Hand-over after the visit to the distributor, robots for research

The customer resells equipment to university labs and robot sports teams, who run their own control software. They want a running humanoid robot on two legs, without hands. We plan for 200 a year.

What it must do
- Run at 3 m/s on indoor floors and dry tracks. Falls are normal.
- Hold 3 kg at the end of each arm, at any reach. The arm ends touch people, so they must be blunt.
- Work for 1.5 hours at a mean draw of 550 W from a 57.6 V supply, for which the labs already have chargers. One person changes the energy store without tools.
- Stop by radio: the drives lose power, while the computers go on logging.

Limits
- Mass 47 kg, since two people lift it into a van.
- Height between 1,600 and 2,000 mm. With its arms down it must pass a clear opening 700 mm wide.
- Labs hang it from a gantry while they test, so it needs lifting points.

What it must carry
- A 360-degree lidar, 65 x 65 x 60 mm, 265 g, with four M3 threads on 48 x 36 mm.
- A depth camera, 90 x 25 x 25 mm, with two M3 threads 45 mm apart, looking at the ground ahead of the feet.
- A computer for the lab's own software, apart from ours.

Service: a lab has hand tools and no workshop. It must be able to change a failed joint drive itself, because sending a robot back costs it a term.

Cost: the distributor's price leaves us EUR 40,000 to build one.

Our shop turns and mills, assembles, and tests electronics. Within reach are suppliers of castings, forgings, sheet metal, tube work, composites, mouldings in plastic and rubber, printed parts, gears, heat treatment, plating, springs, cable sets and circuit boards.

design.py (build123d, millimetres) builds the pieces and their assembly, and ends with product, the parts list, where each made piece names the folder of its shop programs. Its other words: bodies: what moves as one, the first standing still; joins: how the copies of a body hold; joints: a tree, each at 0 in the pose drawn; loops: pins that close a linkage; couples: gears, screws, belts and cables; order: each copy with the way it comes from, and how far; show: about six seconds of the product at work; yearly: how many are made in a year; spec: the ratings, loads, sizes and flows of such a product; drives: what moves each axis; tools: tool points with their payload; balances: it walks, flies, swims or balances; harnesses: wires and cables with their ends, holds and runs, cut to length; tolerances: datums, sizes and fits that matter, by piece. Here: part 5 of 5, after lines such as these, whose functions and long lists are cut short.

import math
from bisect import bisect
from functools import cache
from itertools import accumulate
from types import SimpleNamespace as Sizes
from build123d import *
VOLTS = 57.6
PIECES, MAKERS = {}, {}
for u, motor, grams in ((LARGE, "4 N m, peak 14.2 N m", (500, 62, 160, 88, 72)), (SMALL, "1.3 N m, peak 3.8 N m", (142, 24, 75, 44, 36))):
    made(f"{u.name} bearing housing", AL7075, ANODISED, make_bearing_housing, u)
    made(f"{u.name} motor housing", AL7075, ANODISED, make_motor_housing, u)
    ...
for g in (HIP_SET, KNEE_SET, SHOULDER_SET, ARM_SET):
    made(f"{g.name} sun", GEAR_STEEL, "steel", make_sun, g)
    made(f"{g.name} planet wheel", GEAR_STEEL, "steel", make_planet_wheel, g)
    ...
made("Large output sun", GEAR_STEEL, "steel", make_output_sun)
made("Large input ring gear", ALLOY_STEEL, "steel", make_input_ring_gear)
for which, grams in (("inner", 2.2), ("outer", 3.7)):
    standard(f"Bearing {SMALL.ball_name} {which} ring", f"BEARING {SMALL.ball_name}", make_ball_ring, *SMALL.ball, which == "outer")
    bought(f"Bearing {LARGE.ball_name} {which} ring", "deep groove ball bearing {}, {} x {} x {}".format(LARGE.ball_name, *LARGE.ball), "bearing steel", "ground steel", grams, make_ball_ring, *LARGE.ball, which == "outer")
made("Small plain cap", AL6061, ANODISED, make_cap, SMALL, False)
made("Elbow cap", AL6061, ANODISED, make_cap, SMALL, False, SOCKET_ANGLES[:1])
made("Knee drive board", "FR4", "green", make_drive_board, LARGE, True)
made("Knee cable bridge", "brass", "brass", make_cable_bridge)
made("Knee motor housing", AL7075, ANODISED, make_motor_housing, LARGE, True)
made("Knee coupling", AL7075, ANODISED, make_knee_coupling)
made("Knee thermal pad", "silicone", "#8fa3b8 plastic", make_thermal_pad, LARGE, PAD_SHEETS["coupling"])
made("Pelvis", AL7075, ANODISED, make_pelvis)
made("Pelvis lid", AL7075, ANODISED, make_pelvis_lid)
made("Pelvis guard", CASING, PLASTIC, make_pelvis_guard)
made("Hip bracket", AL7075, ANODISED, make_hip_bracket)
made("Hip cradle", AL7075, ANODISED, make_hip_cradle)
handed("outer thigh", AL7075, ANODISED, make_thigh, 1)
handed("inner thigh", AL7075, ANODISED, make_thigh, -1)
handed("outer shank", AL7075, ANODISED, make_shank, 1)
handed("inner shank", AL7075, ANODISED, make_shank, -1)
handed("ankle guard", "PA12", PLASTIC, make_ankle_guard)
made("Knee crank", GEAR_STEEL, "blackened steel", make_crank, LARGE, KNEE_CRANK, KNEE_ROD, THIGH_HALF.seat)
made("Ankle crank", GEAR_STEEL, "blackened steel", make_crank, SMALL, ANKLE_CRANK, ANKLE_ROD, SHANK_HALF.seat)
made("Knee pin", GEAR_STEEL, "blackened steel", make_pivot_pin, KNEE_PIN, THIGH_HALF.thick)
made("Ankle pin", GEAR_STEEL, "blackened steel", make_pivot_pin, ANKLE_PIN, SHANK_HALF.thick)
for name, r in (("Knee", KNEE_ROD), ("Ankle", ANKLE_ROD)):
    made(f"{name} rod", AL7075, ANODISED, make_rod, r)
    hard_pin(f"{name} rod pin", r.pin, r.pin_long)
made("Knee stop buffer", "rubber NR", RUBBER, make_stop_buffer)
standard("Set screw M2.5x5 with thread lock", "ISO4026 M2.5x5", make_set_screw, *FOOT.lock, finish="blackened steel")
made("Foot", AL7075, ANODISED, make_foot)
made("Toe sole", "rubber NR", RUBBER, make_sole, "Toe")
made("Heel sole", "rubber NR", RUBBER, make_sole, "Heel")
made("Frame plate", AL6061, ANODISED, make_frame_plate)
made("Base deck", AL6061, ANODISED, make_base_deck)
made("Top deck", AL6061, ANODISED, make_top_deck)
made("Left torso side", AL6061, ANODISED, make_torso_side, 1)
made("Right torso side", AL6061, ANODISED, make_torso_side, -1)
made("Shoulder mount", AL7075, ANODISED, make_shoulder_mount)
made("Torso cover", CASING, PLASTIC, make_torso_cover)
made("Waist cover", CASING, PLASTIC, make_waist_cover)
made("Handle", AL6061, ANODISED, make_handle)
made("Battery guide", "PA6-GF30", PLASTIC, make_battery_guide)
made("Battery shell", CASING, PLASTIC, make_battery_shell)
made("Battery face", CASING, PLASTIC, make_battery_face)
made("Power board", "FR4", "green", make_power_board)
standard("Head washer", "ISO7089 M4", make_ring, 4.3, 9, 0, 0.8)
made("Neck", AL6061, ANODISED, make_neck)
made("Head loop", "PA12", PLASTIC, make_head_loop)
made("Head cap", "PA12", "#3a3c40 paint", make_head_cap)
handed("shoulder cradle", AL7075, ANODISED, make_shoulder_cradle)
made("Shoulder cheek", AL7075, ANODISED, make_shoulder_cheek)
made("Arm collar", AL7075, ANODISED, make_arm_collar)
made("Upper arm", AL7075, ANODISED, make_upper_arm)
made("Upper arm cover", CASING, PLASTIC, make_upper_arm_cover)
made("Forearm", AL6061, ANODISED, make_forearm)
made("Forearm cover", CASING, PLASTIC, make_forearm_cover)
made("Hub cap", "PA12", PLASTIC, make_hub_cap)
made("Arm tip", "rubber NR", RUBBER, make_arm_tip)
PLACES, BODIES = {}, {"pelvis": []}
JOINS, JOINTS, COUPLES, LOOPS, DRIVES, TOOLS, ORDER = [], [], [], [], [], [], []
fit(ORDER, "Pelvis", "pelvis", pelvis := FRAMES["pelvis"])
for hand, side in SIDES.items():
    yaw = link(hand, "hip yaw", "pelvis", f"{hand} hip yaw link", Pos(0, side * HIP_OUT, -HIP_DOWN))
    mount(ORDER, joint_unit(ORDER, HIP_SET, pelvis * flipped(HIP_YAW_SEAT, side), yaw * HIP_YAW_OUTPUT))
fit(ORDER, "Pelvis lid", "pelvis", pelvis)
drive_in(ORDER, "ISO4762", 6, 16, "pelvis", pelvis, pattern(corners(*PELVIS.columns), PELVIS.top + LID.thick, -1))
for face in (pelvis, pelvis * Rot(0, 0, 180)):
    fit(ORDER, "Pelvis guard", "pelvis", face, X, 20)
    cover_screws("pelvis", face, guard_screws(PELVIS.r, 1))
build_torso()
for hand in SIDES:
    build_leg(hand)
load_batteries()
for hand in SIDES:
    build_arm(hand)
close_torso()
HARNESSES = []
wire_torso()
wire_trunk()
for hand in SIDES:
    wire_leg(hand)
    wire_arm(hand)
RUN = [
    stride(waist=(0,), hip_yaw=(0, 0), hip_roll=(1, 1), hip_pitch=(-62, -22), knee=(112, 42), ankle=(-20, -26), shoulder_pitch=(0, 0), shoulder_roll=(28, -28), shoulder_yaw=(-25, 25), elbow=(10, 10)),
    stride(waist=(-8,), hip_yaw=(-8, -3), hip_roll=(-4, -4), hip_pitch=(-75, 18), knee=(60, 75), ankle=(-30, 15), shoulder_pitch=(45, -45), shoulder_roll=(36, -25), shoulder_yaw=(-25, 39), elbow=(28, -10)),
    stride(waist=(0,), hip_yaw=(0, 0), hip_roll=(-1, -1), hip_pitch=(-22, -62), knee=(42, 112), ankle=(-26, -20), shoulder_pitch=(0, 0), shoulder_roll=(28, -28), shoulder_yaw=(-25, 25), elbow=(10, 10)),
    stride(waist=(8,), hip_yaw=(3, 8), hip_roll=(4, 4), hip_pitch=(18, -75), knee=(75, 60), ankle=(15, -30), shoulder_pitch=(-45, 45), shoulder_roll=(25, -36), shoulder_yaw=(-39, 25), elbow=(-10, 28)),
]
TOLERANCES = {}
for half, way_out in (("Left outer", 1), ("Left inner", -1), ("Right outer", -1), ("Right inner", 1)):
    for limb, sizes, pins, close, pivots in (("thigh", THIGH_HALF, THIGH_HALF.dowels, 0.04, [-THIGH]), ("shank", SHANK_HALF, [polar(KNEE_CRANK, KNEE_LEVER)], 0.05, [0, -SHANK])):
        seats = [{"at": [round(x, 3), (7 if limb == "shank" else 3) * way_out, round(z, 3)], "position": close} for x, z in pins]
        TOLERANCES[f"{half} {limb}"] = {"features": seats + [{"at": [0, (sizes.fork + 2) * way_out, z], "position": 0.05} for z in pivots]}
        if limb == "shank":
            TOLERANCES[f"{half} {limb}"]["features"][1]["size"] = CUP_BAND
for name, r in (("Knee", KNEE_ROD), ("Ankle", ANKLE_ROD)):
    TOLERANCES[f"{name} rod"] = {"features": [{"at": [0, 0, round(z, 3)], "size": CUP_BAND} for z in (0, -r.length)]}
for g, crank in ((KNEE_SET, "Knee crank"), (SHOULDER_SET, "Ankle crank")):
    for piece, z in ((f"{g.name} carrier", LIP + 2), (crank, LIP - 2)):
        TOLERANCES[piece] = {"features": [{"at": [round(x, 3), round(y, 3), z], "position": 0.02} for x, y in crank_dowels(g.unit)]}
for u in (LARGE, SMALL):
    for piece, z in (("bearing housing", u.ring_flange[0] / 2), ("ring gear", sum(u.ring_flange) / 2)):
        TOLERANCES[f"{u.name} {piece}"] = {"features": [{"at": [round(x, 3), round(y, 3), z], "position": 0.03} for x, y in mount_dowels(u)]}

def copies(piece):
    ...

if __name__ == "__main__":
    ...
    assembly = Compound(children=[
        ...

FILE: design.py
        *copies("Pivot washer"),  # Pivot washer
        *copies("Knee stop buffer"),  # Knee stop buffer
        *copies("Set screw M2.5x5 with thread lock"),  # Set screw M2.5x5 with thread lock
        *copies("Foot"),  # Foot
        *copies("Toe sole"),  # Toe sole
        *copies("Heel sole"),  # Heel sole
        *copies("Frame plate"),  # Frame plate
        *copies("Base deck"),  # Base deck
        *copies("Top deck"),  # Top deck
        *copies("Left torso side"),  # Left torso side
        *copies("Right torso side"),  # Right torso side
        *copies("Shoulder mount"),  # Shoulder mount
        *copies("Torso cover"),  # Torso cover
        *copies("Waist cover"),  # Waist cover
        *copies("Handle"),  # Handle
        *copies("Battery guide"),  # Battery guide
        *copies("Battery shell"),  # Battery shell
        *copies("Battery face"),  # Battery face
        *copies("Power board"),  # Power board
        *copies("Battery cells"),  # Battery cells
        *copies("Battery socket"),  # Battery socket
        *copies("Main fuse"),  # Main fuse
        *copies("Lead clip"),  # Lead clip
        *copies("Edge clip"),  # Edge clip
        *copies("Motion computer"),  # Motion computer
        *copies("User computer"),  # User computer
        *copies("Inertial sensor"),  # Inertial sensor
        *copies("Radio receiver"),  # Radio receiver
        *copies("Board standoff"),  # Board standoff
        *copies("Lifting eye"),  # Lifting eye
        *copies("Head washer"),  # Head washer
        *copies("Neck"),  # Neck
        *copies("Head loop"),  # Head loop
        *copies("Head cap"),  # Head cap
        *copies("Lidar"),  # Lidar
        *copies("Lidar plug"),  # Lidar plug
        *copies("Camera plug"),  # Camera plug
        *copies("Depth camera"),  # Depth camera
        *copies("Left shoulder cradle"),  # Left shoulder cradle
        *copies("Right shoulder cradle"),  # Right shoulder cradle
        *copies("Shoulder cheek"),  # Shoulder cheek
        *copies("Arm collar"),  # Arm collar
        *copies("Upper arm"),  # Upper arm
        *copies("Upper arm cover"),  # Upper arm cover
        *copies("Forearm"),  # Forearm
        *copies("Forearm cover"),  # Forearm cover
        *copies("Hub cap"),  # Hub cap
        *copies("Arm tip"),  # Arm tip
        *copies("Arm tip spacer"),  # Arm tip spacer
        *copies("Arm tip washer"),  # Arm tip washer
        *copies("Dowel 5x10"),  # Dowel 5x10
        *copies("Hardened dowel 5x20"),  # Hardened dowel 5x20
        *copies("Countersunk screw M4x10 with thread lock"),  # Countersunk screw M4x10 with thread lock
        *copies("Cap screw M3x20 with thread lock"),  # Cap screw M3x20 with thread lock
        *copies("Cap screw M2.5x6 with thread lock"),  # Cap screw M2.5x6 with thread lock
        *copies("Cap screw M3x10 with thread lock"),  # Cap screw M3x10 with thread lock
        *copies("Cap screw M4x30 with thread lock"),  # Cap screw M4x30 with thread lock
        *copies("Cap screw M6x16 with thread lock"),  # Cap screw M6x16 with thread lock
        *copies("Button screw M3x8 with thread lock"),  # Button screw M3x8 with thread lock
        *copies("Tapping screw 2.9x9.5"),  # Tapping screw 2.9x9.5
        *copies("Button screw M4x10 with thread lock"),  # Button screw M4x10 with thread lock
        *copies("Button screw M4x6 with thread lock"),  # Button screw M4x6 with thread lock
        *copies("Cap screw M4x16 with thread lock"),  # Cap screw M4x16 with thread lock
        *copies("Button screw M3x6 with thread lock"),  # Button screw M3x6 with thread lock
        *copies("Hardened dowel 8x20"),  # Hardened dowel 8x20
        *copies("Hardened dowel 4x10"),  # Hardened dowel 4x10
        *copies("Hardened dowel 6x20"),  # Hardened dowel 6x20
        *copies("Dowel 4x8"),  # Dowel 4x8
        *copies("Hardened dowel 3x16"),  # Hardened dowel 3x16
        *copies("Countersunk screw M3x8 with thread lock"),  # Countersunk screw M3x8 with thread lock
        *copies("Cap screw M2.5x16 with thread lock"),  # Cap screw M2.5x16 with thread lock
        *copies("Cap screw M2.5x8 with thread lock"),  # Cap screw M2.5x8 with thread lock
        *copies("Button screw M3x25 with thread lock"),  # Button screw M3x25 with thread lock
        *copies("Cap screw M4x12 with thread lock"),  # Cap screw M4x12 with thread lock
        *copies("Button screw M5x10 with thread lock"),  # Button screw M5x10 with thread lock
        *copies("Hardened dowel 5x12"),  # Hardened dowel 5x12
        *copies("Hardened dowel 5x16"),  # Hardened dowel 5x16
    ])

product = {
    "name": "Running humanoid robot",
    "yearly": 200,
    "pieces": PIECES, "bodies": BODIES, "joins": JOINS, "joints": JOINTS, "couples": COUPLES, "loops": LOOPS,
    "drives": DRIVES, "tools": TOOLS, "order": ORDER, "harnesses": HARNESSES,
    "tolerances": TOLERANCES,
    "balances": True,
    "show": RUN * 2,
    "spec": {"grams": 47000, "volts": VOLTS, "watts": 550, "run_hours": 1.5},
}
